Hi, we have a new one. An integrator that fits out cafés wants a small serving robot with a chef's hat. It drives along the counter with snacks on a tray held in its arms, stops at a guest, turns its head and offers the tray. They adapt it to each café: the route is a taped line on the counter, and their ordering app runs on a 7-inch touch screen on its chest (165 x 105 x 7 mm, 154 x 86 visible). They need to reach the battery and electronics with ordinary hand tools. Expect about 50 a year. I'd like to build it for under €5,000 each, with no more than €15,000 of tooling in all.

It carries 1.5 kg, with room for two 160 mm side plates, and offers them at least 50 mm up and 50 mm forward without tilting the tray. It should do 0.35 m/s, run four hours on a charge, turn its head 40° each way, and nod. Keep it under 850 mm high, 550 wide and 750 long with the tray held out, and under 18 kg, because one person lifts it on and off the counter. The charger has a 5.5 x 2.5 mm barrel plug.

The counters are steel, often greasy, and full of crumbs. It must never drive off the edge. Guests will lean on the tray: 80 N of hand anywhere on it must not tip the robot over. A finger under the arms or tray as they come down must not get more than 40 N. Staff need a latching stop button that cuts all drives, and hitting it mustn't shove the robot along the counter.

# The design

**What the counter and the guests ask**

Four cases size the robot: 1.5 kg on the tray, an 80 N hand on its corner, a greasy edge approached at full speed, and one person lifting the whole machine. X is forward from the wheel axle, Z up from the counter.

**Staying on the counter**

1. *Two driven wheels and two castors.* The wheels are 125 mm across on a 270 mm track, so the robot turns on the spot. Four rigid supports could lift a drive wheel off an uneven top, so the rear castor slides on two light springs, about 15 N together. At 60 rpm it does 0.39 m/s. Accelerating 17.6 kg at 1 m/s² takes 0.55 N·m a wheel; each gear motor is rated at 1.2.

2. *Look far ahead for the edge.* Sensors looking straight down at X 187 see the edge only 31 mm before the trailing front castor, which touches at X 156. I estimate 90 mm to stop when laden, at a friction of 0.3. So four range sensors in the torso look outward. The front ones' patches begin near X 309, about 150 mm ahead of that castor. The downward pair serves only for creeping up to the edge.

3. *Skids against a leaning hand.* A longer base would help but gets in the guest's way. Three rubber-tipped skids ride 2 mm above the counter, at X 222 under the nose and at X 165, Y ±120. The robot settles on them under a hand. I estimate that it tips at 105 N on a corner of the raised tray.

**A level tray without elbow motors**

4. *A parallelogram in each arm.* A motor at each elbow would have to resist 80 N x 0.32 m = 26 N·m. Instead a tie rod runs beside the 110 mm upper link, from a fixed pin in the shoulder block to a crank pin at the elbow, both 22.5 mm off their axes. The forearm stays level while the shoulder swings from 23° to 68° forward of plumb. That moves the tray 60 mm up and 59 mm forward.

5. *Rod and upper link in 6061-T6.* At the tipping load the rod pulls (105 N x 0.32 m + 2.3 N·m) / 20.7 mm = 1.7 kN. Its middle is 8 x 4 mm and set 4 mm aside to clear the cover, so it sees 54 MPa of tension and 163 of bending, 217 in all. The softer 5052 sheet used for most plates would yield.

6. *Shoulders that can only lift.* The load, half the tray and the arm need (0.75 + 0.18 + 0.89) kg x 9.81 x 0.102 m = 1.8 N·m each. A 3.5 N·m worm gear motor through a 2:1 spur pair gives 6.6. Coupled rigidly, it could press down with 7.2 N·m / 0.043 m = 167 N per arm. A sprag freewheel in the gear lets the arm follow the motor down by weight alone. Arms, tray and load together weigh 36 N. The worm holds position without power.

7. *Bearings far apart.* The link pushes on the shaft about as hard as the rod pulls, 18.5 mm beyond the middle of the outer bearing. The two 6002 bearings therefore stand 58 mm apart, at the ends of the block.

**A head that turns and nods**

8. *Two standard servos.* Pan runs through 40 and 20 teeth to a hollow spindle on two 6805 bearings, which carry the head's weight. It has 1.9 N·m rated for an estimated need of 1. Tilt is direct, with a flanged bearing opposite. The 5 mm head loom passes through the spindle, whose way is 16 mm wide at its narrowest.

**A frame and skin for fifty a year**

9. *Flat plates on posts.* Chassis, deck and top plate are laser-cut aluminium, joined by round pillars and 20 x 20 section. This needs no tools, and plates can be changed for one café.

10. *Printed covers.* There are sixteen resin cover shapes. €15,000 spread over them is €940 each, which does not buy injection moulds of this size. They are printed, mostly with 2.5 mm walls, then sanded and painted.

11. *Simple tools where they pay.* The skirt, tray and face panel are open shapes, formed over raised tools. The hat bulges to 330 mm above a 120 mm hole, so it would not come off a forming tool in one piece. It is rotomoulded in PA6, without a seam.

**Power and stopping**

12. A 12.8 V, 12 Ah battery holds 154 Wh, or 4.4 hours at 35 W. It lies low in the chassis behind a bottom hatch. The stop button opens a transistor and a relay in series in the motor supply. It stands upright on the rear panel and is struck downward.

**How the pieces are made**

- Laser cut, bent where needed: plates, brackets, yoke, head frame, arm links, tie rods and tray carriers. Bearing seats and registers are reamed or bored afterwards.
- Turned: bearing blocks, hubs, spindle and sleeves in 6061-T6; axles, shafts and elbow pins in stainless steel.
- Hobbed: brass pinions and 7075 gears.
- Filament printed in ABS: skirt bosses, stop pod and sensor wedge. The tray's pegs are printed in PETG.
- Bought: gear motors, servos, wheels, castors, bearings, freewheels, battery, computer, screen, display, speakers and sensors.

**Wires, assembly and service**

- Build the chassis with skids, wheel units, castors, low sensors and battery strap. Add pillars, deck, computer and posts.
- Lower the skirt and screw it from below. Fit the top plate with the neck, then hang the shoulder units on its tabs.
- Fit boards, screen, collar and rear panel, then the neck cover, yoke and head frame. Close the head, set the hat on and close the torso.
- Bolt on the finished arms. Put in the battery, push on its leads, close the hatch and hook in the tray.
- Each side's chassis leads run in one sleeved loom through three clips. A service loop lets the chassis drop 130 mm for wheel work.
- The battery leaves through four screws. Seven screws open a torso half once its arm is off.

**Verdict on each target**

- Payload of 1.5 kg: met by the shoulders; with all of it over one arm, that arm needs 2.6 N·m against 6.6.
- Two 160 mm plates: met; the tray's floor is about 360 mm wide and over 190 deep.
- Offering the tray: met, 60 up and 59 forward, level.
- Speed: met, 0.39 m/s.
- Four hours: 4.4 by calculation; to be tested.
- Head: its travel is met, ±45° of turn and ±10° of nod. The nod's drive isn't shown to last. Nodding needs an estimated 2 N·m in motion; the servo stalls at 3.2 but is rated at 1.1. Its root-mean-square torque over a round of serving, which sets the heating, has to be worked out; above 1.1, it takes a stronger servo or a spring that balances the head. Its heating is to be tested.
- Size: met; about 760 high at full nod, 480 wide, and 645 long with the tray out and the head tipped back.
- Under 18 kg: met by estimate; the pieces add up to about 16. The handle for lifting it is not met. So that nobody drops the robot, the printed handle needs a metal core bolted to the top plate, proved together with the plate's tail at four times the weight, as is usual for carrying handles: 4 x 158 = 632 N. The core's section, its way round the ends of the hand hole and into the one-piece collar, and its bolts have to be worked out. The tail, 140 x 4 mm, then sees 632 N x 0.122 m / 373 mm³ = 207 MPa behind the posts. 5052 yields at about 190, so the top plate is 6061-T6, which yields at about 275.
- Never over the edge: to be tested on a greasy top.
- 80 N on the tray: to be tested. Tipping is estimated at 105 N, but only with the nose skid over the counter, so the robot backs off 60 mm from an edge before it serves. With all the load on its side too, one freewheel may see 80 N x 0.102 m + 2.6 = 10.8 N·m. The robot tips at an estimated 105 N x 0.102 m + 2.6 = 13.3 N·m. If the freewheel slips, the tray drops, so its rating must be at least 15. One of 12 mm bore has only 9.3; the shoulders have 15 mm ones, rated at 16.9. The worm gear, behind the 2:1 pair, must be shown to hold half of 15, or 7.5 N·m.
- Lowered tray: it tips only at an estimated 140 N, which brings the tie rod to yield. A bent rod would let the tray sag, so this stays open: the rod's middle must be wider than 8 mm or set aside by less than 4, and its room in the cover has to be worked out.
- Finger under 40 N: not met near the shoulders. It is at most 36 N by weight under the forearms or tray, but more under an upper arm near its shoulder: 60 mm from the axis, both arms' weight gives 2 x 1.8 N·m / 0.06 m = 60 N. A soft pressure-sensing edge under each upper arm must stop both shoulder motors before 40 N; that and the extra from motion are to be tested. The edge's shape between shoulder cover and elbow, its lead through the turning shoulder, and how far it must give before the motors stand still have to be worked out.
- Stop button: it latches, and cuts wheels, shoulders and servos; how far a slanting blow pushes the robot is to be tested.
- Taped line: the track sensor looks down from 14 mm; reading tape on greasy steel is to be tested.
- Screen and charger plug: met; the bezel's pocket is 166 x 106 mm and 9 deep with the gasket, its window 154 x 86, and the charge socket is 5.5 x 2.5.
- Grease and crumbs: the skirt and painted covers help; wiping down, the wheels' bearings and the unsealed freewheels are to be tested.
- Hand tools: met; battery and electronics lie behind screws, plugs and the shoulders' snap-on domes.
- Cost and tooling: not costed. Printed covers, flat plates, standard servos and few forming tools serve both aims. Whether they keep to €5,000 a robot and €15,000 of tooling isn't known until parts, labour, forming tools and the hat's mould are priced.

The model that follows still has the all-resin handle and bare upper arms. Both changes, and the tie rod's, must be drawn and proved before it is released.

design.py (build123d, millimetres) builds the pieces and their assembly, and ends with product, the parts list, where each made piece names the folder of its shop programs. Its other words: bodies: what moves as one, the first standing still; joins: how the copies of a body hold; joints: a tree, each at 0 in the pose drawn; stops: copies that meet at the end of a range; loops: pins that close a linkage; couples: gears, screws, belts and cables; rolls: how it runs on the floor; springs: their two ends; cables: drawn only; order: each copy with the way it comes from, and how far; show: about six seconds of the product at work; along: threaded on before the wire is fixed; carries: the load of its use; yearly: how many are made in a year; spec: the ratings, loads, sizes and flows of such a product; drives: what moves each axis; tools: tool points with their payload. Part 1 of 5:

FILE: design.py
"""Chef hat serving robot. X forward, Y left, Z up; the origin lies on the counter under the wheel axle."""
import math
from functools import cache

from build123d import *


# ---------------------------------------------------------------- axes
WHEEL_D, TRACK = 125, 270
AXLE_Z = WHEEL_D / 2
TILT_X, TILT_Z = 15, 465
SHOULDER_X, SHOULDER_Z = -5, 314
UPPER_ARM, ARM_LEAN = 110, 23  # shoulder to elbow; degrees forward of plumb
ELBOW_X = SHOULDER_X + UPPER_ARM * math.sin(math.radians(ARM_LEAN))
ELBOW_Z = SHOULDER_Z - UPPER_ARM * math.cos(math.radians(ARM_LEAN))
PAN_RANGE, TILT_RANGE, SHOULDER_RANGE, SHOULDER_STOPS = 45, 10, (-10, 45), (-12, 48)

# ---------------------------------------------------------------- skin
WALL, GAP, RUNNING, GLUE = 2.5, 0.3, 0.7, 0.1  # printed covers, the seam between two halves, between two that move, a glue line

SKIRT_WALL, SKIRT_Z, SKIRT_EDGE = 2.4, 14, 9  # the wall that is left of a 4 mm sheet
SKIRT_ROOM = 2.2  # the torso clears the skirt even where the sheet has not thinned at all
# Side outline of the skirt: x and z at the fender, and how far the point stands out in x at the middle plane.
SKIRT_LINE = [(-152, 0, -42), (-150, 35, -41), (-144, 72, -38), (-129, 110, -31), (-103, 145, -20), (-70, 169, -10), (-35, 181, -4), (0, 184, 0),
              (35, 180, 0), (70, 168, 0), (100, 150, 0), (123, 126, 0), (139, 100, 0), (148, 79, 1), (159, 65, 4), (175, 57, 8), (189, 51, 11),
              (197, 42, 12), (200, 28, 12), (202, 0, 12)]
SKIRT_FENDER = 150  # where that outline holds
SKIRT_HALF, SKIRT_LEAN, SKIRT_CROWN, SKIRT_CROWN_X = 168, 4, 560, 45  # flank: at the floor, degrees, radius in plan, its crest
NOSE_X, NOSE_R, NOSE_Z, NOSE_EDGE, NOSE_LEAN = 163, 76, 70, 16, 8
ARCH_R, ARCH_W, ARCH_T, ARCH_Z, ARCH_END = 109, 9, 1, 40, 50  # a strip laid on the skirt, not let into it

SEAM_Z = 367  # torso to collar
# Plan outlines: z, rear, front, half width.
TORSO_ROWS = [(90, -110, 133, 126), (160, -114, 134, 127), (215, -121, 134, 128), (260, -129, 135, 129), (300, -138, 135, 130), (340, -152, 135, 131), (SEAM_Z, -165, 135, 132)]
TORSO_CROWNS, TORSO_CORNERS = (16, 3, 4), (26, 16)  # crown of back, chest and flank; corner radius behind and in front
COLLAR_ROWS = [(SEAM_Z, -165, 135, 132), (385, -177, 133, 128), (405, -189, 130, 122), (428, -197, 126, 115), (455, -198, 122, 106)]
COLLAR_CORNERS = (26, 32, 42, 52, 56)
COLLAR_LINE = [(140, 370), (90, 376), (30, 382), (-30, 388), (-100, 401), (-150, 418), (-180, 435), (-205, 452)]  # its top, from the side
TURRET = (127, 114, 389)  # radius at the seam, radius and height of the rim
DISH_R, DISH_Z = 104, 384
HANDLE_X, HANDLE_Z, HANDLE_GAP, HANDLE_W, HANDLE_LEAN = -163, 423, 42, 172, 38

# Side outline of the head, and of the raised panel on its flank, point for point. The chin clears the collar through the nod
HEAD_LINE = [(6, 406), (60, 404), (93, 412), (112, 434), (117, 490), (115, 555), (104, 584), (71, 597), (18, 611),
             (-45, 618), (-85, 613), (-111, 596), (-121, 562), (-121, 512), (-110, 473), (-87, 442), (-48, 418)]
PANEL_LINE = [(6, 430), (42, 422), (66, 428), (79, 448), (85, 492), (83, 538), (72, 561), (49, 572), (12, 581),
              (-38, 585), (-68, 581), (-87, 571), (-95, 552), (-91, 520), (-77, 489), (-58, 467), (-32, 447)]
HEAD_BAND = 108  # half width of the straight middle
HEAD_FLANK = [(HEAD_BAND, 0), (113, 0.03), (119, 0.14), (124, 0.34), (128, 0.62), (130, 0.92)]  # y, share of the way to the panel's outline
PANEL_STEP = [(130, 0), (133.5, 2.5), (136, 6.5), (137, 11)]  # y, inset
HEAD_HALF = PANEL_STEP[-1][0]
EAR_X, EAR_Z, EAR_HOLES, EAR_RINGS = 2, 507, 25, ((34, 4), (28, 3))  # speaker holes: radius, diameter
VISOR_WALL, VISOR_Z, VISOR_HALF, VISOR_CORNER = 1.8, (421, 583), 104, 14

HAT_WALL, HAT_R, HAT_PUFF, HAT_Z, HAT_CREASE, HAT_BLEND = 2.5, 165, (65, 60), 682, 15, 14  # one seamless crown
HAT_LOBES = [-18, 18, 55, 125, 162, 198, 235, 305, 342]  # creases, degrees from straight ahead
BAND_R = 69

TRAY_WALL, TRAY_X, TRAY_HALF, TRAY_Z, TRAY_DEEP, TRAY_CROWN, TRAY_CORNER = 2.7, (138, 383), 198, 209, 15, 22, 24
TRAY_RIM, TRAY_SLOPE = 5, 8

# Arm covers; x runs along the limb, z outward from the robot's middle plane.
BALL, BALL_AT = (57, 50, 44), (3, 0, 169)  # shoulder cover: half length, half width, half depth; its middle
BALL_OPEN, DOME_Z, DOME_R, DOME_H, DOME_SEAT = 134, 203, 30, 12, 19.5
UPPER_Z, FORE_Z, LINK_T = 178, 208, 4  # middle planes of the two links, where their covers part
UPPER_ROWS = [(22, 42, 10, 28), (45, 39, 15, 27), (65, 34, 22, 22), (85, 28, 28, 14), (104, 23, 30, 9)]  # along, half width, depth outside, inside
ELBOW_R, ELBOW_Z_SPAN, ELBOW_PART, ELBOW_EDGE = 35, (166, 234), 195, (6, 12)
RING_R, RING_T = (22, 19), 2
FOREARM_ROWS = [(18, 22, 17, 17), (40, 24, 21, 17), (62, 26.5, 26, 13), (88, 29, 30, 6.5), (115, 29, 29, 6), (140, 23, 24, 6), (162, 15, 16, 6),
                (177, 9, 9.5, 6), (184, 4.5, 5, 5), (186, 2, 2.5, 2.5)]  # along, half height, depth outside, inside
PRY_SLOT = (8, 1.2)  # for a blade, under the low side of the shoulder's dome

# ---------------------------------------------------------------- inside
CLEAR = {3: 3.4, 4: 4.5, 5: 5.5}  # clearance holes by thread
PILOT, BREAK = 2.3, 0.4  # hole for a 2.9 tapping screw; chamfer on turned edges
PIN_HOLE, DOWEL_PRESS, DOWEL_SLIP, PIVOT_HOLE, TILT_HOLE, GEAR_HOLE, KEY_WAY = 4.98, 5.98, 6.03, 4.1, 5.1, 3.1, 3.5
CLINCH_HOLE, STUD_HOLE = 4.2, 3  # for M3 self-clinching nuts and studs
INSERT, FUSE_HOLE = (5, 6), 12.5  # M4 heat-set insert: its hole, its length; for a panel fuse holder
NECK_REGISTER, SHOULDER_REGISTER, YOKE_REGISTER, HUB_REGISTER, ELBOW_REGISTER, FORE_REGISTER, TILT_SEAT = 42, 22, 24, 22, 12, 22, 15.99
BEARINGS = {"6000": (10, 26, 8, 15.1), "6002": (15, 32, 9, 20.4), "6805": (25, 37, 7, 28.8), "F625": (5, 16, 5, 8.5)}  # bore, outside, width, inner ring
# DIN 472 and 471: groove, thickness, slot, lug.
CIRCLIPS = {26: (27.2, 1.2, 1.3, 4.7), 32: (33.7, 1.2, 1.3, 5.4), 37: (39, 1.5, 1.6, 5.4), 25: (23.9, 1.2, 1.3, 4.4), 15: (14.3, 1, 1.1, 3.6)}

CHASSIS_Z, CHASSIS_T = 24, 4
FLOOR = CHASSIS_Z + CHASSIS_T
CHASSIS_X, CHASSIS_HALF, WHEEL_BAY, CHASSIS_WINDOW = (-184, 203), 160, (112, 121), (-56, 48, 140)  # the window: place, size
BOSS_X, BOSS, BOSS_REACH = (-95, 100, 170), (18, 16, 14), 10  # skirt bosses: places, size, screw from the wall
SKIRT_OPENING = (-88, 85, 112, 20)  # rear, front, half width, corner
# Three skids ride 2 over the counter, under the nose and the front corners. Under a guest's hand on the tray the robot settles on them; it tips only from about 105 N.
SKIDS, SKID_GAP, SKID_PAD, SKID_TAP = [(165, -120), (222, 0), (165, 120)], 2, (10, 3), 10
SKID_D, SKID_L = 12, CHASSIS_Z - SKID_GAP - SKID_PAD[1]

# Wheel drive: 36 mm planetary gear motor, 8 mm shaft with a flat, 4 x M3 on 28.
MOTOR_D, MOTOR_PARTS, MOTOR_BOSS, MOTOR_PCD, MOTOR_SHAFT = 36, (36, 38, 9), (19, 2.5), 28, (8, 7, 20)
MOTOR_FACE, BRACKET_T, BRACKET_W, BRACKET_TOE = 86, 4, 62, 120
BRACKET_FEET = [(x, y) for x in (-22, 22) for y in (102, 113)]
WHEEL_SEAT = MOTOR_FACE + BRACKET_T
TYRE_W, WHEEL_HUB = 22, (126, 141)
# Bearing blocks; z = 0 is the face that seats on the plate. Steps are (diameter, from, to).
# The wheel's seat is 0.01 tight. Those of shoulder and neck are H7, so that their bearings slide in by hand.
FLANGE_T = 6.5
WHEEL_BLOCK = dict(outside=[(18.95, -1.2, 0), (52, 0, FLANGE_T), (33, FLANGE_T, 39)], inside=[(16.5, -1.2, 19), (22, 19, 20), (25.99, 20, 39)], clip=36.1, pcd=42, turn=45, key=10)
# The upper link pushes on the shoulder's shaft as hard as the tie rod pulls, so the bearings stand at the two ends of the block.
SHOULDER_BLOCK = dict(outside=[(21.95, -3, 0), (62, 0, FLANGE_T), (56, FLANGE_T, 74)], inside=[(19, -3, 2), (28, 2, 3), (32.01, 3, 74)], clip=70.1, pcd=52, turn=0, key=None)
WAIST = (38, FLANGE_T, 56)  # of the shoulder block; the nose beyond it holds the anchor pin
BLOCK_PIN, BLOCK_PIN_PRESS, BLOCK_PIN_SLIP = (4, 10), 3.98, 4.03  # the dowel that clocks this block; its holes in block and plate
NECK_BLOCK = dict(outside=[(41.95, -2.5, 0), (66, 0, FLANGE_T), (46, FLANGE_T, 32)], inside=[(34.5, -2.5, 0.5), (37.01, 0.5, 32)], clip=28.6, pcd=56, turn=45, key=None)
MOTOR_BORE, END_TAP = 8.03, 12
AXLE = dict(outside=[(15, 1, 20), (10, 20, 50.5)], bore=17, screw=4, flat=(9, 37.5))
SHOULDER_SHAFT = dict(outside=[(12, -25, -21.5), (15, -21.5, -8), (18, -8, 3), (15, 3, 84.5)], clip=-20.1)
KEYWAYS = {"Freewheel key": (5, 3.9, 1.2), "Hub key": (5, 3, 2.3)}  # width, depth in the shaft, depth in the hub; the freewheel's thin ring has a shallow way, so its key sits deeper
KEYS = {"Freewheel key": (SHOULDER_SHAFT["outside"][1][0], -13.5, 10), "Hub key": (SHOULDER_SHAFT["outside"][-1][0], 77, 12)}  # shaft, place, length
SHOULDER_SLEEVE = dict(outside=[(19, 12, 61)], inside=[(15.25, 12, 61)])
SHOULDER_HUB = dict(outside=[(19, 70, 71), (22, 71, 75.5), (38, 75.5, 82), (21.95, 82, 85)], inside=[(15.03, 70, 85)])
HUB_PCD, HUB_SCREWS = 30, (30, 150, 210, 330)

CASTOR_H, CASTOR_D, CASTOR_TRAIL, CASTOR_HOLES, CASTOR_ROOM = 58, 40, 16, 28, 43
CASTOR_X, CASTOR_PLATE_T = (172, -141), 3
FRONT_POSTS = [(x, side * y) for x, y in ((17, 46), (-28, 40)) for side in (-1, 1)]
REAR_POSTS, GUIDE_Z, GUIDE_L = [(0, -54), (0, 54)], 48, 55
GUIDE_BUSH = dict(outside=[(10.05, -9, 0), (14, 0, 1.5), (9, 1.5, 36)], inside=[(6.2, -9, 36)])  # longer than the castor's lever on it, so that it does not cock
SPRING = dict(wire=1, outer=11.5, active_coils=8, free_length=46, fitted_length=38.9)  # light, so that the weight stays on the tyres
CASTOR_TRAVEL = (-4, 4.4)

# The battery lies on its side and goes in and out from below, without its leads. Its tabs stand in the front finger ways, where the leads are pushed on.
BATTERY, BATTERY_X, TABS, TAB = (95, 151, 98), 69, (55, 15), (7, 0.8, 6.3)  # 12 Ah case; tabs: y and height, size
HATCH_T, HATCH_LIP, HATCH_TAB, HATCH_WAY = 2, (16, 76), 18, (102, 154)  # lips: height, width
HATCH_SCREWS, FINGER_WAYS, FINGER_WAY = [(x, y) for x in (36, 100) for y in (-85, 85)], (-58, 58), (20, 24)  # fingers take the battery by its sides
FUSE_AT = (138, 84)  # on the chassis, beside the plus tab, with its cap below
BASE_CLIP, CLIP_ROWS = (8, 10, 1.2, 12, 17), [(112, 98, -1), (47, 82, 1), (-55, 82, 1)]  # P-clips of each side's loom: x, y, and whether the screw is outboard
STRAP_T, STRAP_X, STRAP_W, STRAP_TOE, PAD_T = 1.5, 73, 36, 96, 6
STRAP_SCREWS = [(STRAP_X + x, y) for x in (-10, 10) for y in (-89, 89)]
BATTERY_TOP = CHASSIS_Z + BATTERY[2]
STRAP_TOP = BATTERY_TOP - FLOOR + PAD_T - 2  # squeezes the pad by a third

PILLAR_D, PILLAR_L, PILLARS = 12, 110, [(x, y) for x in (-78, 78) for y in (-104, 104)]
PLATE_T, DECK_Z, DECK = 3, FLOOR + PILLAR_L, (190, 226)
DECK_TOP, DECK_WINDOW = DECK_Z + PLATE_T, (48, 56, 110)  # the window: place, size
GROMMETS, GROMMET = [(-5, -84), (-5, 84)], (20, 17, 24)
POST, POST_L, POST_X, POST_Y = 20, 210, 60, 80  # 20 x 20 section, slot 5
POSTS = [(x, y) for x in (-POST_X, POST_X) for y in (-POST_Y, POST_Y)]
POST_FACE = POST_Y + POST / 2
TOP_Z, TOP_T = DECK_TOP + POST_L, 4
TOP = TOP_Z + TOP_T
TOP_X, TAIL_W, TAB_W, TOP_TABS = (-137, -72, 92), 140, 16, (-30, 30)  # the tail carries the handle; the shoulder plates hang on the tabs

SENSOR, SENSOR_HOLES, SENSOR_SEAT, SENSOR_CONE = (26, 12, 3), 19, (29, 15), 10  # a window widens by so many degrees a side
# Four edge sensors in the torso look at the counter. The whole patch of each 18 degree cone lies outside the tyres, and its echo is gone 150 before
# a wheel reaches the edge, at any heading. From 0.39 m/s the laden robot stops in 90 on a greasy top (friction 0.3), with the 13 between two readings.
LOOKOUTS = [((116, 100, 168), (390, 230, 0)), ((-114, 90, 300), (-390, 230, 0))]  # on the left: the module, and the spot that it watches
# Once an echo is gone, it creeps up to the edge at 0.08 m/s and stops in 6. It then backs off by 60, so that the nose skid stands over the counter while it serves.
EDGE_SENSORS = [(187, side * 127) for side in (-1, 1)]  # these two look straight down
TRAY_SENSOR = (119, 30, 200)  # in the chest: it sees the tray's rear wall, or a hand
RANGE_X, RANGE_Y, RANGE_Z, RANGE_WINDOW, RANGE_T, RANGE_FOOT = 191, 98, 39, 8, 1.5, 174
TRACK_X, TRACK_HOLES, TRACK_WAY, SMALL_GROMMET = 108, 70, (146, 112), (12, 9, 15)
BOARD_T, BOARD_RISE, BOARD_EDGE, BOARD_CORNER, COMPUTER_RISE = 1.6, 8, 4, 3, 10
POWER_BOARD = DRIVE_BOARD = (72, 140)  # each on two rails: before the front posts, and behind the rear ones
POWER_Z, DRIVE_Z, RAIL_X, RAIL_W = 212, 311, POST_X + POST / 2, 14
HEAD_BOARD, HEAD_BOARD_AT = (84, 56), (10, 528)
COMPUTER, COMPUTER_PLACE, COMPUTER_HOLES = (56, 85), (-25, 10), [(x, y) for x in (-24.5, 24.5) for y in (-39, 19)]
# Plugs on the boards.
POWER_PLUGS = {"supply": (-28, -46), "stop": (-30, -8), "fan": (-30, 6), "screen": (-12, 44), "computer": (-12, 55), "motors": (29, -24), "logic": (-12, 18)}
SENSOR_PLUGS = ["right rear", "right front", "right edge", "right range", "track", "tray", "left range", "left edge", "left front", "left rear"]
DRIVE_PLUGS = {"motors": (-29, -49), "head": (-29, -28), "logic": (-29, 2), "pan": (-29, 26), "computer": (-29, 42),
               "right wheel": (-14, -64), "left wheel": (-14, 64), "right shoulder": (14, -64), "left shoulder": (14, 64),
               **{name: (31.5, 11.6 * (k - 4.5)) for k, name in enumerate(SENSOR_PLUGS)}}
HEAD_PLUGS = {"loom": (-12, 23), "tilt": (22, 23), "face": (37, 2), "range": (16, -23), "left speaker": (-37, 8), "right speaker": (-37, -8)}

# Shoulder drive: 58 x 40 worm gear motor, 8 mm shaft with a flat, 4 x M4 on 48 x 30; then a module 1 spur pair of 2 to 1.
WORM_BOX, WORM_END, WORM_CAN, WORM_SHAFT = (58, 40, 33), 18, (31.5, 52), (8, 7, 15)
WORM_HOLES = [(x, y) for x in (-35, 13) for y in (-15, 15)]
SIDE_T, SIDE_Z, SIDE_SCREWS = 4, (269, 361), (283, 335)
SHOULDER_SEAT = POST_FACE + SIDE_T
MODULE, BACKLASH, SHOULDER_TEETH = 1, 0.1, (60, 30)
MESH, MESH_Z = MODULE * sum(SHOULDER_TEETH) / 2, -18  # the pinion lies down the upper arm; the teeth lie behind the shoulder plate
FREEWHEEL, ANGLE_MAGNET = (15, 35, 11, 22), (6, 2.5)  # CSK15P: bore, outside, width, inner ring
ANGLE_SENSOR, ANGLE_HOLES, ANGLE_WINDOW = 23, [(x, y) for x in (-8, 8) for y in (-8, 8)], 14
SHOULDER_GEAR = dict(outside=[(42, -1, 0), (62, 0, 10), (42, 10, 11.5)], inside=[(34.96, -1, 10), (31, 10, 11.5)])
SHOULDER_PINION = dict(outside=[(18, -8.5, 0), (32, 0, 10), (16, 10, 12.5), (11.97, 12.5, 21)], inside=[(MOTOR_BORE, -8.5, 21)])
PINION_BUSH, LOOM_BUSH = (12, 14, 9, 20), (16, 18, 12, 24)  # bore, outside, length, flange
WORM_PLATE, WORM_POSTS, WORM_RISE = (60, 66, -12), [(x, y) for x in (-35, -8) for y in (-27, 27)], 20  # under the motor: length, width, its middle
WORM_HUB_WAY, WORM_TOP = 20, 55  # the plate goes on up, to carry the angle sensor
WORM_FACE = POST_FACE - WORM_RISE - SIDE_T
UPPER_LINK, FORE_LINK = (26, 30, 24), (29, 22, 160)  # head, strap, elbow end; elbow end, strap, length
# A tie rod lies beside each upper link, from an anchor pin in the shoulder block to a crank pin in the elbow's hub. This parallelogram keeps
# the forearm and the tray level. The anchor pin also stands in a notch of the link, whose flanks are the shoulder's stops.
CRANK, CRANK_TURN, CRANK_D, CRANK_Z = 22.5, 45, 6, 181  # radius, degrees above straight ahead, pin, its inner end
ROD_W, ROD_EYE, ROD_SET, ROD_BENDS, ROD_Z = 8, 14, 4, (34, 94), 181.5  # its middle is set in, to clear the cover
ROD_BUSH, ELBOW_BUSH, CRANK_SPACER = (6, 8, 4, 12), (12, 14, 9, 20), (10, 6.4, 10)
EYE_CHAMFER = 0.8  # in the rod's eyes: it clears the bend under a composite bush's flange
ELBOW_PIN = dict(outside=[(11.95, 176.5, 180), (20, 180, 183), (11.97, 183, 210.7)])
ELBOW_HUB = dict(outside=[(22, 184, 196), (57, 196, 206), (21.95, 206, 209.5)], inside=[(ELBOW_BUSH[1], 184, 209.5)])
ELBOW_PCD, INNER_CAP_SCREWS, COVER_FLOOR = 34, [(-14, 0), (14, 0)], 2.5
BALL_SCREWS, UPPER_SCREWS, FORE_SCREWS, CARRIER_SCREWS = [(24, -5), (24, 5)], [(66, -5), (66, 5)], [(45, 0), (152, 0)], [(104, 0), (134, 0)]
CARRIER_T, CARRIER_BEND, CARRIER_Y, CARRIER_Z, CARRIER_EDGE, CARRIER_SPACER = 4, 5, 203, 188, 8, (8, 4.3, 3)
CARRIER_RIM = (35, 18)  # behind the forearm the carrier's bend runs on as a low rim: length, height
# The tray's pegs slant back under the carriers' slots. A hand on the rim cannot tip it, but a push of 20 N from behind slides it out, laden.
PEGS, PEG_PAD, PEG_SLOT, PEG_SLOPE, PEG_HOOK = [(x, y) for y in (-165, 165) for x in (182, 326)], (40, 10, 1.9), (16, 11), 30, 3

# Neck: standard servos with a 25-tooth spline; module 1 spur pair.
SERVO, SERVO_AXIS, SERVO_EARS, SERVO_SPLINE = (40.4, 20, 26.7, 10), 10.1, (54.5, 2.5), (5.9, 11.6, 15.4)
SPLINE_TEETH, SPLINE_ROOT, SPLINE_PLAY = 25, 5.4, 0.06
SERVO_HOLES = [(SERVO_AXIS - SERVO[0] / 2 + x, y) for x in (-24.75, 24.75) for y in (-5, 5)]
GEAR_TEETH, PINION_TEETH, GEAR_Z, NUT_PLATE = 40, 20, (338, 346), (8.2, 20, 4)
PAN_X, PAN_SEAT = -MODULE * (GEAR_TEETH + PINION_TEETH) / 2, TOP_Z - 25
PAN_POSTS = [(-50, -38), (-50, 18), (-30, -47)]
GEAR = dict(outside=[(34, -10, 0), (42, 0, 8)], inside=[(25.05, -10, 8)])
PINION = dict(outside=[(22, 0, 8)], inside=[(5.45, 0, 3.4), (3.4, 3.4, 8)])
SPINDLE = dict(outside=[(25, -27, 28.5), (27.5, 28.5, 34), (64, 34, 42), (23.95, 42, 44.5)], inside=[(18, -27, 44.5)], clip=-0.8)
NECK_SLEEVE = dict(outside=[(28.5, 7.5, 9), (36.4, 9, 20), (28.5, 20, 21.5)], inside=[(25.2, 7.5, 21.5)])  # its belly centres it in the housing for the spindle
GEAR_SCREW_Z, YOKE_PCD, STOP_R, STOP_Z, STOP_TURN, STOP_PIN = 333, 36, 26.5, 19, 61, 5  # the pins meet 5 degrees past the range
YOKE_Z, YOKE_T, YOKE_Y, YOKE_X, YOKE_SPAN = TOP + 42, 2.5, (-41, 26), 48, (-6, 30)
TILT_STOP_R, TILT_STOPS, SPACER = 24, (-12, 15), (8, 4.3, 5)  # a spacer on the yoke ends the nod before the head meets the collar
COVER_R, COVER_Z, COVER_SCREW = 54, (387, 426), 42
NECK_WAY, DRIP_LIP = 68, 7
FRAME_T, FRAME_Y, FRAME_TOP, FRAME_X, FRAME_CHIN, HORN_PCD = 2, 44, 570, (-45, 62, 87), 444, 14
WELL_R, WELL_FLOOR, MAGNET, MAGNET_R = 58, 5, (10, 3), 49
HEAD_SCREWS, CHIN_FORK, CLIP_AT = [(x, y) for x in (-18, 18) for y in (-28, 28)], (14, 30), (-12, 487)
CLIP = (5, 10, 1.2, 10.5, 15.5)  # P-clip: cable, width, band, to its screw, to its end
FACE, FACE_Z, FACE_HOLES = (160, 80, 14), 508, [(y, z) for y in (-30, 30) for z in (-30, 30)]
FACE_SENSOR_X, FACE_SENSOR_Z, FACE_SENSOR_DIP, FACE_WINDOW = 105.5, 558, 25, (553, 12)  # it looks ahead and down past the tray's front rim; window: height, diameter
HEAD_LAPS = (450, 485, 530, 595)  # behind, the halves lap under each other by turns
BAFFLE_R, BAFFLE_Y, BAFFLE_T, BAFFLE_SCREWS = 40, 123, 2, (10, 130, 290)
COLLAR_X, COLLAR_Y, RIB_T, LEDGE_T = (-125, 52), 56, 6, 4
HANDLE_SCREWS, COLLAR_SCREWS = ([(x, y) for y in (-COLLAR_Y, COLLAR_Y)] for x in COLLAR_X)
HANDLE_BOSS, HANDLE_NUT_Z = 20, 365
# Each torso half hangs on four standoffs round the shoulder's axis, where the shoulder cover hides the screws. A fifth screw holds it under the tray,
# and two more in the rear panel's recess. A rib runs round its top, and the halves meet in a tongue and groove.
TORSO_SCREWS, TORSO_SEAT, TORSO_FLOOR = [(-33, -22), (-33, 18), (33, -22), (36, 2)], SHOULDER_SEAT + 30, 3
CHEST_SEAT, TOP_RIB, SEAM_RIB, TONGUE = 123, (14, 3), (8, 6), (3.2, 5.2, 4)  # ribs: depth, thickness; tongue: from and to what depth, length
TONGUE_RUNS = [((0, 200), (140, 240)), ((-200, 0), (278, 360))]  # x and z, on chest and back
BUTTON = (-105, 347, 9)  # round cap on the torso's flank

SCREEN, SCREEN_WINDOW, SCREEN_Z, SCREEN_X, SCREEN_T = (165, 105, 7), (154, 86), 303, 119, 2  # 7 inch
GASKET_T, SCREEN_POCKET = 3, SCREEN[2] + 2  # squeezed by a third
BEZEL, BEZEL_FACE, BEZEL_SCREWS = (188, 114, 11), (168, 98, 15), [(y, z) for y in (-88, 88) for z in (-40, 40)]
SCREEN_FEET = [(84, y) for y in (-60, 60)]
SILL = [(133, 253), (134, 253), (138, 243), (137.5, 241), (133, 238)]  # section of the sloping ledge under the screen
PANEL_X, PANEL_T, PANEL_BEND, PANEL_Z, PANEL_SCREWS, PANEL_WINDOW = -100, 3, 4, (186, 274), (205, 252), (160, 80)
RECESS_SCREWS = [(y, z) for y in (-73, 73) for z in (197, 263)]
FAN_AT, SWITCH_AT, JACK_AT, CHARGE_FUSE_AT = (-45, 230), (-2, 256), (-3, 230), (-3, 203)  # y, z
SWITCH_RIM, SWITCH_CUT, SWITCH_DEEP, SWITCH_TABS = (31, 25, 2.2), (28.7, 22), (17, 26), (0, 10)  # a 16 A rocker: rim, cut-out, depth without and with its 6.3 tabs, their places
JACK_HOLE, JACK_DEEP, JACK_NUT, JACK_SLEEVE = 12.2, (14, 18.5), (14, 4.3), 4  # a 5.5 x 2.5 barrel socket, M12: hole, depth without and with its tags, nut, place of the sleeve's tag
# The stop button stands upright in a pod on the rear panel. It is struck downward, so that the blow does not push the robot along the counter.
STOP_AT, STOP_HOLE, POD_TOP, POD, POD_NECK, POD_LID_T = (-144, 46), 16.2, 214, (42, 36, 50), (32, 23), 2  # pod: outside, bore, depth; its neck: width, depth
STOP_BARREL, STOP_RING, STOP_BLOCK = (16, 9.5), (20, 4), (17.8, 28)  # a 16 mm stop button: thread and its length; fixing ring; width and depth of its contacts
POD_SCREWS, POD_WAY = [(STOP_AT[1] + y, POD_TOP - 7) for y in (-9, 9)], (STOP_AT[1], POD_TOP - 18)  # y, z
POD_LID_SCREWS = [(STOP_AT[0] + 16, STOP_AT[1] + y) for y in (-16, 16)]
FAN_HOLES = [(u, v) for u in (-20, 20) for v in (-20, 20)]

UP, DOWN = (Align.CENTER, Align.CENTER, Align.MIN), (Align.CENTER, Align.CENTER, Align.MAX)
SIDES = (-1, 1)  # right, left


def sin(degrees):
    return math.sin(math.radians(degrees))


def cos(degrees):
    return math.cos(math.radians(degrees))


def tan(degrees):
    return math.tan(math.radians(degrees))


def polar(radius, degrees):
    return radius * cos(degrees), radius * sin(degrees)


def slab(x=(-500, 500), y=(-500, 500), z=(-500, 900)):
    return Solid.make_box(x[1] - x[0], y[1] - y[0], z[1] - z[0], Plane((x[0], y[0], z[0])))


def normals(points, closed=False):
    """Unit normals on the left of a line of points."""
    n, out = len(points), []
    for k in range(n):
        before, after = (points[k - 1], points[(k + 1) % n]) if closed else (points[max(k - 1, 0)], points[min(k + 1, n - 1)])
        way = sum(((Vector(b[:2]) - Vector(a[:2])).normalized() for a, b in ((before, points[k]), (points[k], after)) if a != b), Vector()).normalized()
        out.append((-way.Y, way.X))
    return out


def plan(z, rear, front, half, crowns, corners, inset=0):
    """A plan outline: four crowned sides and four round corners."""
    rear, front, half = rear + inset, front - inset, half - inset
    a, b, w = rear + crowns[0], front - crowns[1], half - crowns[2]
    with BuildSketch(Plane.XY.offset(z)) as outline:
        with BuildLine():
            ThreePointArc((b, -w), (front, 0), (b, w))
            ThreePointArc((b, w), ((a + b) / 2, half), (a, w))
            ThreePointArc((a, w), (rear, 0), (a, -w))
            ThreePointArc((a, -w), ((a + b) / 2, -half), (b, -w))
        make_face()
        for x, radius in zip((a, b), corners):
            fillet([v for v in outline.vertices() if abs(v.X - x) < 0.01], radius - inset)
    return outline.sketch.face()


@cache
def skirt_flanks(inset=0):
    """What lies between the skirt's two leaning, crowned flanks."""
    with BuildPart() as flanks:
        for z in (0, 200):
            half = SKIRT_HALF - z * tan(SKIRT_LEAN) - inset
            with BuildSketch(Plane.XY.offset(z)):
                with Locations((SKIRT_CROWN_X, half - SKIRT_CROWN)):
                    Circle(SKIRT_CROWN)
                with Locations((SKIRT_CROWN_X, SKIRT_CROWN - half)):
                    Circle(SKIRT_CROWN, mode=Mode.INTERSECT)
                Rectangle(560, 500, mode=Mode.INTERSECT)
        loft(ruled=True)
    return flanks.part


@cache
def skirt_body(inset=0):
    """Drum, foot and nose of the base, down to the counter."""
    sections = []
    for y in (-180, -90, 0, 90, 180):
        share = 1 - (y / SKIRT_FENDER) ** 2
        line = [(x + out * share, z) for x, z, out in SKIRT_LINE]
        depth = [inset * math.hypot(1, n[0] * 2 * row[2] * y / SKIRT_FENDER ** 2) for n, row in zip(normals(line), SKIRT_LINE)]
        points = [Vector(x - n[0] * d, y, z and z - n[1] * d) for (x, z), n, d in zip(line, normals(line), depth)]
        run = [sum(math.dist(a[:2], b[:2]) for a, b in zip(SKIRT_LINE[:k], SKIRT_LINE[1:k + 1])) for k in range(len(line))]
        sections.append(Face(Wire([Edge.make_spline(points, parameters=run), Edge.make_line(points[-1], points[0])])))
    with BuildPart() as nose:
        with Locations((NOSE_X, 0, 0)):
            Cone(NOSE_R - inset, NOSE_R - inset - (NOSE_Z - inset) * tan(NOSE_LEAN), NOSE_Z - inset, align=UP, rotation=(0, 0, 180))
        fillet(nose.edges().filter_by(GeomType.CIRCLE).sort_by(Axis.Z)[-1], NOSE_EDGE - inset)
    with BuildPart() as body:
        loft(sections)
        add(skirt_flanks(inset), mode=Mode.INTERSECT)
        fillet([e for e in body.edges() if e.bounding_box().max.Z > 100], SKIRT_EDGE - inset)
        add(nose.part)
    return body.part


@cache
def torso_body(inset=0):
    with BuildPart() as body:
        loft([plan(*row, TORSO_CROWNS, TORSO_CORNERS, inset) for row in TORSO_ROWS])
    return body.part


@cache
def collar_body(inset=0):
    """The torso's outline carried on upward, cut to a rising top, with the turret under the head."""
    with BuildPart() as turret:
        with BuildSketch(Plane.XZ):
            Polygon((0, SEAM_Z), (TURRET[0] - inset * 1.2, SEAM_Z), (TURRET[1] - inset / 2, TURRET[2] - inset), (0, TURRET[2] - inset), align=None)
        revolve(axis=Axis.Z)
    with BuildPart() as body:
        loft([plan(*row, TORSO_CROWNS, (corner, TORSO_CORNERS[1]), inset) for row, corner in zip(COLLAR_ROWS, COLLAR_CORNERS)])
        with BuildSketch(Plane.XZ):
            with BuildLine():
                top = Spline([(x, z - inset) for x, z in COLLAR_LINE])
                Polyline(top @ 1, (COLLAR_LINE[-1][0], 500), (COLLAR_LINE[0][0], 500), top @ 0)
            make_face()
        extrude(amount=200, both=True, mode=Mode.SUBTRACT)
        add(turret.part)
        with BuildSketch(Plane.XZ):
            Polygon((0, DISH_Z - inset), (DISH_R - 14, DISH_Z - inset), (DISH_R + inset, TURRET[2] - inset - 2), (DISH_R + 75 + inset, 440 - inset), (0, 440), align=None)
        revolve(axis=Axis.Z, mode=Mode.SUBTRACT)
        with BuildSketch(Plane((HANDLE_X, 0, HANDLE_Z), (cos(HANDLE_LEAN), 0, -sin(HANDLE_LEAN)), (sin(HANDLE_LEAN), 0, cos(HANDLE_LEAN)))):
            RectangleRounded(HANDLE_GAP + 2 * inset, HANDLE_W + 2 * inset, HANDLE_GAP / 2 - 1 + inset)
        extrude(amount=70, both=True, mode=Mode.SUBTRACT)
    return body.part


def head_section(y, line, inset=0):
    points = [Vector(x + n[0] * inset, y, z + n[1] * inset) for (x, z), n in zip(line, normals(line, True))]
    run = [sum(math.dist(a, b) for a, b in zip(HEAD_LINE[:k], (HEAD_LINE * 2)[1:k + 1])) for k in range(len(line) + 1)]
    way = (points[1] - points[-1]) / (run[1] + run[-1] - run[-2])
    return Face(Wire(Edge.make_spline(points + points[:1], [way, way], parameters=run, scale=False)))


@cache
def head_body(inset=0):
    """The left half of the head: straight middle, rounded flank, raised panel."""
    flank = []
    for k, (y, share) in enumerate(HEAD_FLANK):
        turn = 90 * k / (len(HEAD_FLANK) - 1)
        line = [(p[0] + (q[0] - p[0]) * share, p[1] + (q[1] - p[1]) * share) for p, q in zip(HEAD_LINE, PANEL_LINE)]
        flank.append(head_section(y - inset * sin(turn), line, inset * cos(turn)))
    with BuildPart() as body:
        extrude(flank[0], HEAD_BAND + bool(inset), (0, -1, 0))
        loft(flank)
        loft([head_section(y - inset, PANEL_LINE, step + inset * 0.6) for y, step in PANEL_STEP])
    return body.part


@cache
def hat_body(inset=0):
    """The lobed crown, with blended creases; z = 0 is its widest line."""
    with BuildPart() as body:
        for turn in range(-90, 91, 15):
            r, depth = HAT_R - HAT_PUFF[0] * (1 - cos(turn)), inset * cos(turn)
            crease = r * (1 - HAT_CREASE / HAT_R) - 1.15 * depth
            with BuildSketch(XY.offset((HAT_PUFF[1] - inset) * sin(turn))) as section:
                with BuildLine():
                    for a, b in zip(HAT_LOBES, HAT_LOBES[1:]):
                        ThreePointArc(polar(crease, a), polar(r - depth, (a + b) / 2), polar(crease, b))
                make_face()
                fillet(section.vertices(), HAT_BLEND + depth)
        loft()
    return body.part


def tray_outline(z, inset):
    with BuildSketch(Plane.XY.offset(z)) as outline:
        with BuildLine():
            rear, front, half = TRAY_X[0] + inset, TRAY_X[1] - inset, TRAY_HALF - inset
            Polyline((front - TRAY_CROWN, half), (rear, half), (rear, -half), (front - TRAY_CROWN, -half))
            ThreePointArc((front - TRAY_CROWN, -half), (front, 0), (front - TRAY_CROWN, half))
        make_face()
        fillet(outline.vertices(), TRAY_CORNER - inset)
    return outline.sketch.face()


def half_oval(x, half, depth):
    """Half an ellipse across X, from z = 0 to depth."""
    arc = Edge.make_spline([Vector(x, half * cos(a), depth * sin(a)) for a in range(0, 181, 15)], tangents=[Vector(0, 0, depth), Vector(0, 0, -depth)], parameters=[math.radians(a) for a in range(0, 181, 15)], scale=False)
    return Face(Wire([arc, Edge.make_line((x, -half, 0), (x, half, 0))]))


def limb(rows, way, inset=0):
    """Half a limb through rows (along, half width, depth), outward (1) or inward (-1) of its parting."""
    return Solid.make_loft([half_oval(x, half - inset, way * (depth - inset)).outer_wire() for x, half, depth in rows])


@cache
def ball_body(inset=0):
    long, wide, deep = (size - inset for size in BALL)
    with BuildPart() as body:
        for turn in range(-75, 76, 15):
            with BuildSketch(Plane(origin=Vector(BALL_AT) + Vector(0, 0, deep * sin(turn)), x_dir=(-1, 0, 0))):
                Ellipse(long * cos(turn), wide * cos(turn))
        loft()
    return body.part


@cache
def elbow_body(inset=0):
    with BuildPart() as body:
        with Locations((0, 0, ELBOW_Z_SPAN[0] + inset)):
            Cylinder(ELBOW_R - inset, ELBOW_Z_SPAN[1] - ELBOW_Z_SPAN[0] - 2 * inset, align=UP, rotation=(0, 0, 120))
        for end, radius in zip((0, -1), ELBOW_EDGE):
            fillet(body.edges().filter_by(GeomType.CIRCLE).sort_by(Axis.Z)[end], radius - inset)
    return body.part


def flank(side, x, z, out=0, heading=0):
    """A frame on one side: Z outward, X at heading degrees above straight ahead."""
    return Location(Plane((x, side * out, z), (cos(heading), 0, sin(heading)), (0, side, 0)))


def facing(x, y, z, way):
    """A frame on a cross wall: Z forward (1) or backward (-1), Y up."""
    return Location(Plane((x, y, z), (0, way, 0), (way, 0, 0)))


def aimed(at, spot):
    """A plane that looks from a point at a spot, with X level."""
    way = Vector(spot) - Vector(at)
    return Plane(at, Vector(0, 0, 1).cross(way), way)


def ring_of(diameter, turns):
    return [polar(diameter / 2, turn) for turn in turns]


def square_of(pitch, turn=45):
    return ring_of(pitch, range(turn, 360, 90))


def block_holes(sizes):
    return square_of(sizes["pcd"], sizes["turn"])


def board_holes(size):
    return [(x * (size[0] / 2 - BOARD_EDGE), y * (size[1] / 2 - BOARD_EDGE)) for x in SIDES for y in SIDES]


def rods(plane, places, diameter, start, end):
    """Cylinders square to a plane, for holes and bosses."""
    return [Solid.make_cylinder(diameter / 2, end - start, Plane(plane.from_local_coords((u, v, start)), plane.x_dir, plane.z_dir)) for u, v in places]


def contour(steps, inside=False):
    """The (radius, z) line of turned steps, with every outer corner broken."""
    way, line = -1 if inside else 1, []
    for k, (d, z0, z1) in enumerate(steps):
        for z, along, other in ((z0, 1, k - 1), (z1, -1, k + 1)):
            proud = not 0 <= other < len(steps) or way * (d - steps[other][0]) > 4 * BREAK
            line += [(d / 2 - way * BREAK, z), (d / 2, z + along * BREAK)][::along] if proud else [(d / 2, z)]
    return line


def turned(sizes):
    """The half section of a turned piece."""
    outside = contour(sizes["outside"])
    inside = contour(sizes["inside"], True) if "inside" in sizes else [(0, outside[0][1]), (0, outside[-1][1])]
    with BuildSketch(Plane.XZ) as section:
        Polygon(*outside, *inside[::-1], align=None)
    return section.sketch


def bent(plane, line, thickness, inside=None):
    """The section of a sheet that is bent square along a middle line; the inside radius is one thickness unless given."""
    points = [Vector(p) for p in line]
    ways = [Vector(), *[(b - a).normalized() for a, b in zip(points, points[1:])], Vector()]
    faces = [[p + Vector(0, 0, side).cross(a + b) * thickness / 2 for p, a, b in zip(points, ways, ways[1:])] for side in SIDES]
    with BuildSketch(plane) as section:
        with BuildLine():
            for side, face in zip(SIDES, faces):
                start = face[0]
                for corner, a, b in zip(face[1:-1], ways[1:], ways[2:]):
                    turn = a.cross(b).Z
                    radius = (inside or thickness) + thickness * (side * turn < 0)
                    start = JernArc(Line(start, corner - a * radius) @ 1, a, radius, 90 * turn) @ 1
                Line(start, face[-1])
            for end in (0, -1):
                Line(faces[0][end], faces[1][end])
        make_face()
    return section.sketch


def gear_outline(teeth):
    """Involute teeth of 20 degrees; a tooth stands on +X."""
    pitch = MODULE * teeth / 2
    base, root, tip = pitch * cos(20), pitch - 1.25 * MODULE, pitch + MODULE
    roll = lambda r: math.degrees(math.sqrt(max((r / base) ** 2 - 1, 0)) - math.acos(min(base / r, 1)))
    half = lambda r: math.degrees((math.pi * MODULE / 2 - BACKLASH) / (2 * pitch)) + roll(pitch) - roll(r)
    radii = [root + (tip - root) * k / 5 for k in range(6)]
    with BuildSketch() as outline:
        with BuildLine():
            for turn in (360 * k / teeth for k in range(teeth)):
                rise, fall = (Spline([polar(r, turn + way * half(r)) for r in radii]) for way in SIDES)
                ThreePointArc(rise @ 1, polar(tip, turn), fall @ 1)
                ThreePointArc(fall @ 0, polar(root, turn + 180 / teeth), polar(root, turn + 360 / teeth - half(root)))
        make_face()
    return outline.sketch


XY = Plane.XY
FRONT = Plane.YZ  # u is y, v is z; it looks forward
RIGHT = Plane.XZ  # u is x, v is z; it looks to the right, so its depths are -y


# ================================================================ base
def make_skirt():
    rear, front, half, corner = SKIRT_OPENING
    with BuildPart() as skirt:
        add(skirt_body())
        add(skirt_body(SKIRT_WALL), mode=Mode.SUBTRACT)
        split(bisect_by=XY.offset(SKIRT_Z))
        with BuildSketch(XY.offset(DECK_Z)):  # the frame rises through here, under the torso
            with Locations(((rear + front) / 2, 0)):
                RectangleRounded(front - rear, 2 * half, corner)
        extrude(amount=60, mode=Mode.SUBTRACT)
        add(rods(FRONT, [(side * RANGE_Y, RANGE_Z) for side in SIDES], RANGE_WINDOW, RANGE_X, 230), mode=Mode.SUBTRACT)  # range sensors' windows
    return skirt.part


def arch(side):
    with BuildPart() as strip:
        with BuildSketch(RIGHT):
            with Locations((0, ARCH_Z)):
                Circle(ARCH_R + ARCH_W / 2)
                Circle(ARCH_R - ARCH_W / 2, mode=Mode.SUBTRACT)
            with Locations((0, ARCH_END)):
                Rectangle(300, 200, align=(Align.CENTER, Align.MIN), mode=Mode.INTERSECT)
            fillet([v for v in vertices() if abs(v.Y - ARCH_END) < 0.01], 3)
        extrude(amount=-side * 200)
        add(skirt_flanks(-GLUE - ARCH_T), mode=Mode.INTERSECT)
        add(skirt_flanks(-GLUE), mode=Mode.SUBTRACT)
    return strip.part


def make_right_arch():
    return arch(-1)


def make_left_arch():
    return arch(1)


def boss_frame(x, side):
    """On the chassis, at the inside of the skirt's flank; Y points at the wall."""
    turn = math.degrees(math.asin((x - SKIRT_CROWN_X) / SKIRT_CROWN))
    half = SKIRT_HALF - FLOOR * tan(SKIRT_LEAN) - SKIRT_WALL - SKIRT_CROWN * (1 - cos(turn)) - 0.15
    return Pos(x, side * half, FLOOR) * Rot(0, 0, -turn if side > 0 else 180 + turn) * Pos(0, -BOSS_REACH, 0)


SKIRT_BOSSES = [boss_frame(x, side) for side in SIDES for x in BOSS_X]


def make_skirt_boss():
    long, deep, high = BOSS
    with BuildPart() as boss:
        with BuildSketch(FRONT):
            Polygon((BOSS_REACH - deep, 0), (BOSS_REACH, 0), (BOSS_REACH - high * tan(SKIRT_LEAN), high), (BOSS_REACH - deep, high), align=None)
        extrude(amount=long / 2, both=True)
        add(rods(XY, [(0, 0)], INSERT[0], 0, high), mode=Mode.SUBTRACT)
    return boss.part


def shifted(places, x=0, y=0):
    return [(u + x, v + y) for u, v in places]


CASTOR_SCREWS = square_of(CASTOR_HOLES * math.sqrt(2))
SENSOR_SCREWS = [(-SENSOR_HOLES / 2, 0), (SENSOR_HOLES / 2, 0)]
RANGE_FEET = [(RANGE_FOOT + 5, side * RANGE_Y + u) for side in SIDES for u, _ in SENSOR_SCREWS]
TRACK_STUDS = [(TRACK_X, side * TRACK_HOLES / 2) for side in SIDES]
EDGE_SCREWS = [(x, y + u) for x, y in EDGE_SENSORS for u, _ in SENSOR_SCREWS]
WHEEL_FEET = [(x, side * y) for side in SIDES for x, y in BRACKET_FEET]
RAIL_TAPS = [(v, 0) for _, v in board_holes(POWER_BOARD)[:2]]
COMPUTER_POSTS = shifted(COMPUTER_HOLES, *COMPUTER_PLACE)
BASE_CLIP_SCREWS = [(x, side * (y + way * BASE_CLIP[3])) for side in SIDES for x, y, way in CLIP_ROWS]


def make_chassis_plate():
    rear, front = CHASSIS_X
    with BuildPart() as plate:
        with BuildSketch() as outline:
            with BuildLine():
                back = ThreePointArc((rear + 46, -150), (rear, 0), (rear + 46, 150))
                bow = ThreePointArc((front - 13, -165), (front, 0), (front - 13, 165))
                Polyline(back @ 1, (0, 200), bow @ 1)
                Polyline(back @ 0, (0, -200), bow @ 0)
            make_face()
            for side in SIDES:
                with Locations((SKIRT_CROWN_X, side * (CHASSIS_HALF - SKIRT_CROWN))):
                    Circle(SKIRT_CROWN, mode=Mode.INTERSECT)
            with Locations((NOSE_X, 0)):
                Circle(NOSE_R - 10)
            with Locations([(0, side * (WHEEL_BAY[1] + 30)) for side in SIDES]):
                Rectangle(WHEEL_BAY[0], 60, mode=Mode.SUBTRACT)
            with Locations((CASTOR_X[1] - 20, 0)):
                SlotCenterToCenter(40, 2 * CASTOR_ROOM, mode=Mode.SUBTRACT)
            fillet([v for v in outline.vertices() if abs(abs(v.Y) - CASTOR_ROOM) > 0.01 or v.X < CASTOR_X[1] - 1], 5)
            with Locations((CASTOR_X[0], 0)):
                Circle(CASTOR_ROOM, mode=Mode.SUBTRACT)
            with Locations((BATTERY_X, 0)):
                RectangleRounded(*HATCH_WAY, 3, mode=Mode.SUBTRACT)
            with Locations([(BATTERY_X, y) for y in FINGER_WAYS]):
                RectangleRounded(HATCH_WAY[0] + 2 * FINGER_WAY[0], FINGER_WAY[1], 8, mode=Mode.SUBTRACT)
            with Locations((CHASSIS_WINDOW[0], 0)):
                RectangleRounded(*CHASSIS_WINDOW[1:], 12, mode=Mode.SUBTRACT)
        extrude(amount=CHASSIS_T)
        for diameter, places in (
                (CLEAR[5], PILLARS + shifted(REAR_POSTS, CASTOR_X[1])),
                (CLEAR[4], WHEEL_FEET + SKIDS + shifted(FRONT_POSTS, CASTOR_X[0]) + [tuple(at.position)[:2] for at in SKIRT_BOSSES]),
                (4, STRAP_SCREWS + HATCH_SCREWS + BASE_CLIP_SCREWS), (3, EDGE_SCREWS + RANGE_FEET), (9, EDGE_SENSORS), (SMALL_GROMMET[0], [TRACK_WAY]), (FUSE_HOLE, [FUSE_AT])):
            add(rods(XY, places, diameter, 0, CHASSIS_T), mode=Mode.SUBTRACT)
    return plate.part


def make_skid():
    with BuildPart() as skid:
        Cylinder(SKID_D / 2, SKID_L, align=DOWN)
        add(rods(XY, [(0, 0)], 4, -SKID_TAP, 0), mode=Mode.SUBTRACT)
    return skid.part


def countersinks(plane, places, d, face):
    """ISO 10642 seats in the face at that height."""
    return [Solid.make_cone(CLEAR[d] / 2, 1.12 * d, 1.12 * d - CLEAR[d] / 2, Plane(plane.from_local_coords((u, v, face - 1.12 * d + CLEAR[d] / 2)), plane.x_dir, plane.z_dir)) for u, v in places]


MOTOR_WALL = Plane((0, 0, AXLE_Z - FLOOR), (1, 0, 0), (0, 1, 0))


def make_motor_bracket():
    """Stands on the chassis; Y is outward from the robot's middle plane."""
    high, t = MOTOR_WALL.origin.Z, BRACKET_T
    with BuildPart() as bracket:
        extrude(bent(FRONT, [(MOTOR_FACE + t / 2, high + 28), (MOTOR_FACE + t / 2, t / 2), (BRACKET_TOE, t / 2)], t), BRACKET_W / 2, both=True)
        fillet(bracket.edges().filter_by(Axis.Y).group_by(Axis.Z)[-1], 12)
        for diameter, places in ((MOTOR_BOSS[0], [(0, 0)]), (CLEAR[3], square_of(MOTOR_PCD, 0)), (4, block_holes(WHEEL_BLOCK))):
            add(rods(MOTOR_WALL, places, diameter, MOTOR_FACE, WHEEL_SEAT), mode=Mode.SUBTRACT)
        add(countersinks(MOTOR_WALL, square_of(MOTOR_PCD, 0), 3, WHEEL_SEAT), mode=Mode.SUBTRACT)
        add(rods(XY, BRACKET_FEET, 4, 0, t), mode=Mode.SUBTRACT)
    return bracket.part

def bearing_block(sizes, pins=(), hole=CLEAR[4]):
    """Flanged housing with one straight seat for two bearings, between a shoulder and a circlip."""
    groove, _, slot, _ = CIRCLIPS[round(sizes["inside"][-1][0])]
    with BuildPart() as block:
        revolve(turned(sizes), Axis.Z)
        add(rods(XY, [(0, 0)], groove, sizes["clip"], sizes["clip"] + slot), mode=Mode.SUBTRACT)
        add(rods(XY, block_holes(sizes), hole, 0, FLANGE_T), mode=Mode.SUBTRACT)
        if sizes["key"]:  # way for the hex key to the set screw
            add(rods(radial(sizes["key"]), [(0, 0)], KEY_WAY, 0, 40), mode=Mode.SUBTRACT)
        for turn in pins:
            add(rods(radial(STOP_Z, turn), [(0, 0)], PIN_HOLE, 0, 40), mode=Mode.SUBTRACT)
    return block.part


def radial(z, turn=0):
    return Plane((0, 0, z), (0, 0, 1), (*polar(1, turn), 0))


def make_wheel_block():
    return bearing_block(WHEEL_BLOCK)


def make_wheel_axle():
    """Its head takes the gear motor's shaft, with a set screw on the flat; M5 in the far end."""
    (_, start, _), (d, _, end) = AXLE["outside"]
    across, flat = AXLE["flat"]
    with BuildPart() as axle:
        revolve(turned(AXLE), Axis.Z)
        add(rods(XY, [(0, 0)], MOTOR_BORE, start, start + AXLE["bore"]), mode=Mode.SUBTRACT)
        add(Solid.make_cone(MOTOR_BORE / 2 + BREAK, MOTOR_BORE / 2, BREAK, XY.offset(start)), mode=Mode.SUBTRACT)
        add(rods(XY, [(0, 0)], 5, end - END_TAP, end), mode=Mode.SUBTRACT)
        add(rods(radial(WHEEL_BLOCK["key"]), [(0, 0)], AXLE["screw"], 0, 20), mode=Mode.SUBTRACT)
        add(slab(x=(across - d / 2, 20), z=(flat, 100)), mode=Mode.SUBTRACT)  # drives the wheel
    return axle.part


def castor_plate(posts, diameter):
    with BuildPart() as plate:
        with BuildSketch():
            with BuildLine():
                corners = sorted(posts + [p for p in CASTOR_SCREWS if len(posts) < 3], key=lambda p: math.atan2(p[1], p[0]))
                Polyline(*corners, close=True)
            make_face()
            offset(amount=diameter / 2 + 4)
            with Locations(CASTOR_SCREWS):
                Circle(CLEAR[4] / 2, mode=Mode.SUBTRACT)
            with Locations(posts):
                Circle(diameter / 2, mode=Mode.SUBTRACT)
        extrude(amount=CASTOR_PLATE_T)
    return plate.part


def make_front_castor_plate():
    return castor_plate(FRONT_POSTS, CLEAR[4])


def make_rear_castor_plate():
    return castor_plate(REAR_POSTS, 10)


def lathe_piece(sizes):
    with BuildPart() as piece:
        revolve(turned(sizes), Axis.Z)
    return piece.part


def make_guide_bush():
    return lathe_piece(GUIDE_BUSH)


def tube(outside, inside, length):
    with BuildPart() as piece:
        Cylinder(outside / 2, length, align=UP)
        Cylinder(inside / 2, length, align=UP, mode=Mode.SUBTRACT)
    return piece.part


def make_castor_spring():
    return tube(SPRING["outer"], SPRING["outer"] - 2 * SPRING["wire"], SPRING["fitted_length"])  # a coil, drawn as its envelope


def make_battery_hatch():
    """Lies under the chassis. Its lips stand up before and behind the battery, well clear of the tabs; its wings close the ways to them."""
    t, half, (high, wide) = HATCH_T, BATTERY[0] / 2 + 0.5 + HATCH_T / 2, HATCH_LIP
    with BuildPart() as hatch:
        extrude(bent(RIGHT, [(BATTERY_X - half, high), (BATTERY_X - half, t / 2), (BATTERY_X + half, t / 2), (BATTERY_X + half, high)], t), wide / 2, both=True)
        fillet(hatch.edges().filter_by(Axis.X).group_by(Axis.Z)[-1], 3)
        with BuildSketch():
            with Locations((BATTERY_X, 0)):
                Rectangle(2 * half - 3 * t, 2 * FINGER_WAYS[1] + FINGER_WAY[1] + 4)
            with Locations([(BATTERY_X + half, y) for y in FINGER_WAYS]):
                RectangleRounded(2 * FINGER_WAY[0] + 8, FINGER_WAY[1] + 4, 6)
            with Locations([(x, 0) for x, _ in HATCH_SCREWS[::2]]):
                RectangleRounded(HATCH_TAB, 2 * HATCH_SCREWS[1][1] + 14, 4)
        extrude(amount=t)
        add(rods(XY, HATCH_SCREWS, CLEAR[4], 0, t) + rods(XY, TRACK_STUDS, STUD_HOLE, 0, t), mode=Mode.SUBTRACT)
    return hatch.part


def make_battery_strap():
    t = STRAP_T
    half, high = BATTERY[1] / 2 + 0.5 + t / 2, STRAP_TOP + t / 2
    with BuildPart() as strap:
        extrude(bent(FRONT, [(-STRAP_TOE, t / 2), (-half, t / 2), (-half, high), (half, high), (half, t / 2), (STRAP_TOE, t / 2)], t), STRAP_W / 2, both=True)
        fillet([e for e in strap.edges().filter_by(Axis.Z) if abs(e.center().Y) > STRAP_TOE - 0.1], 4)
        add(rods(XY, shifted(STRAP_SCREWS, -STRAP_X), CLEAR[4], 0, t), mode=Mode.SUBTRACT)
    return strap.part


def make_battery_pad():
    with BuildPart() as pad:
        with BuildSketch():
            RectangleRounded(STRAP_W - 4, BATTERY[1] - 20, 3)
        extrude(amount=PAD_T)
    return pad.part


def make_sensor_bracket():
    t = RANGE_T
    with BuildPart() as bracket:
        extrude(bent(RIGHT, [(RANGE_FOOT, t / 2), (RANGE_X - t / 2, t / 2), (RANGE_X - t / 2, RANGE_Z - FLOOR + 6)], t), SENSOR[0] / 2 + 2, both=True)
        fillet(bracket.edges().filter_by(Axis.X).group_by(Axis.Z)[-1] + bracket.edges().filter_by(Axis.Z).group_by(Axis.X)[0], 2)
        add(rods(XY, [(RANGE_FEET[0][0], u) for u, _ in SENSOR_SCREWS], CLEAR[3], 0, t), mode=Mode.SUBTRACT)
        add(rods(FRONT, shifted(SENSOR_SCREWS, 0, RANGE_Z - FLOOR), CLINCH_HOLE, RANGE_X - t, RANGE_X), mode=Mode.SUBTRACT)
        add(rods(FRONT, [(0, RANGE_Z - FLOOR)], 6, RANGE_X - t, RANGE_X), mode=Mode.SUBTRACT)  # for the lead
    return bracket.part


def make_deck_pillar():
    with BuildPart() as pillar:
        Cylinder(PILLAR_D / 2, PILLAR_L, align=UP)
        for start in (0, PILLAR_L - END_TAP):
            add(rods(XY, [(0, 0)], 5, start, start + END_TAP), mode=Mode.SUBTRACT)
    return pillar.part


def make_deck():
    with BuildPart() as deck:
        with BuildSketch():
            RectangleRounded(*DECK, 12)
            with Locations((DECK_WINDOW[0], 0)):
                RectangleRounded(*DECK_WINDOW[1:], 12, mode=Mode.SUBTRACT)
        extrude(amount=PLATE_T)
        for diameter, places in ((CLEAR[5], PILLARS + POSTS), (2.5, COMPUTER_POSTS), (GROMMET[0], GROMMETS)):
            add(rods(XY, places, diameter, 0, PLATE_T), mode=Mode.SUBTRACT)
    return deck.part


def make_board_rail():
    with BuildPart() as rail:
        with BuildSketch():
            RectangleRounded(2 * POST_FACE, RAIL_W, 3)
        extrude(amount=PLATE_T)
        add(rods(XY, [(side * POST_Y, 0) for side in SIDES], CLEAR[4], 0, PLATE_T) + rods(XY, RAIL_TAPS, 3, 0, PLATE_T), mode=Mode.SUBTRACT)
    return rail.part


def bare_board(size):
    with BuildPart() as board:
        with BuildSketch():
            RectangleRounded(*size, BOARD_CORNER)
            with Locations(board_holes(size)):
                Circle(1.6, mode=Mode.SUBTRACT)
        extrude(amount=BOARD_T)
    return board.part


def make_power_board():
    return bare_board(POWER_BOARD)


def make_drive_board():
    return bare_board(DRIVE_BOARD)


def make_head_board():
    return bare_board(HEAD_BOARD)


# ================================================================ torso
SLOT = [(10, 2.6), (8.2, 2.6), (8.2, 5.5), (6.9, 5.5), (3.7, 2.3)]  # half of one slot 5, from its mouth to its floor
POST_CORE = 4.2


def post_outline():
    quarter = [(POST / 2, -POST / 2 + 1), *[(x, -y) for x, y in SLOT], *SLOT[::-1], (POST / 2, POST / 2 - 1)]
    return [(x * cos(turn) - y * sin(turn), x * sin(turn) + y * cos(turn)) for turn in range(0, 360, 90) for x, y in quarter]


def make_post():
    with BuildPart() as post:
        with BuildSketch():
            Polygon(*post_outline(), align=None)
            Circle(POST_CORE / 2, mode=Mode.SUBTRACT)
        extrude(amount=POST_L)
        for start in (0, POST_L - END_TAP):
            add(rods(XY, [(0, 0)], 5, start, start + END_TAP), mode=Mode.SUBTRACT)
    return post.part


def make_top_plate():
    tail, rear, front = TOP_X
    with BuildPart() as plate:
        with BuildSketch() as outline:
            with Locations((front, 0)):
                Rectangle(front - rear, 2 * POST_FACE - 1, align=(Align.MAX, Align.CENTER))
                Rectangle(front - tail, TAIL_W, align=(Align.MAX, Align.CENTER))
            fillet(outline.vertices(), 5)
            with Locations([(x, 0) for x in TOP_TABS]):
                RectangleRounded(TAB_W, 2 * (POST_FACE + SIDE_T), 1)
        extrude(amount=TOP_T)
        for diameter, places in ((CLEAR[5], POSTS + HANDLE_SCREWS), (CLEAR[4], PAN_POSTS), (NECK_REGISTER, [(0, 0)]), (4, block_holes(NECK_BLOCK) + COLLAR_SCREWS + SCREEN_FEET)):
            add(rods(XY, places, diameter, 0, TOP_T), mode=Mode.SUBTRACT)
    return plate.part


PINION_AT, CRANK_AT = polar(MESH, ARM_LEAN - 90), polar(CRANK, CRANK_TURN)
WORM_TAPS = shifted([(y, x) for x, y in WORM_POSTS], *PINION_AT)  # the motor hangs down
BLOCK_PIN_AT = polar(SHOULDER_BLOCK["pcd"] / 2, CRANK_TURN + 180)  # opposite the anchor pin, so that one block serves both sides
ANGLE_AT = [(-PINION_AT[1], -side * PINION_AT[0]) for side in SIDES]  # the shoulder's axis on the right and on the left worm plate
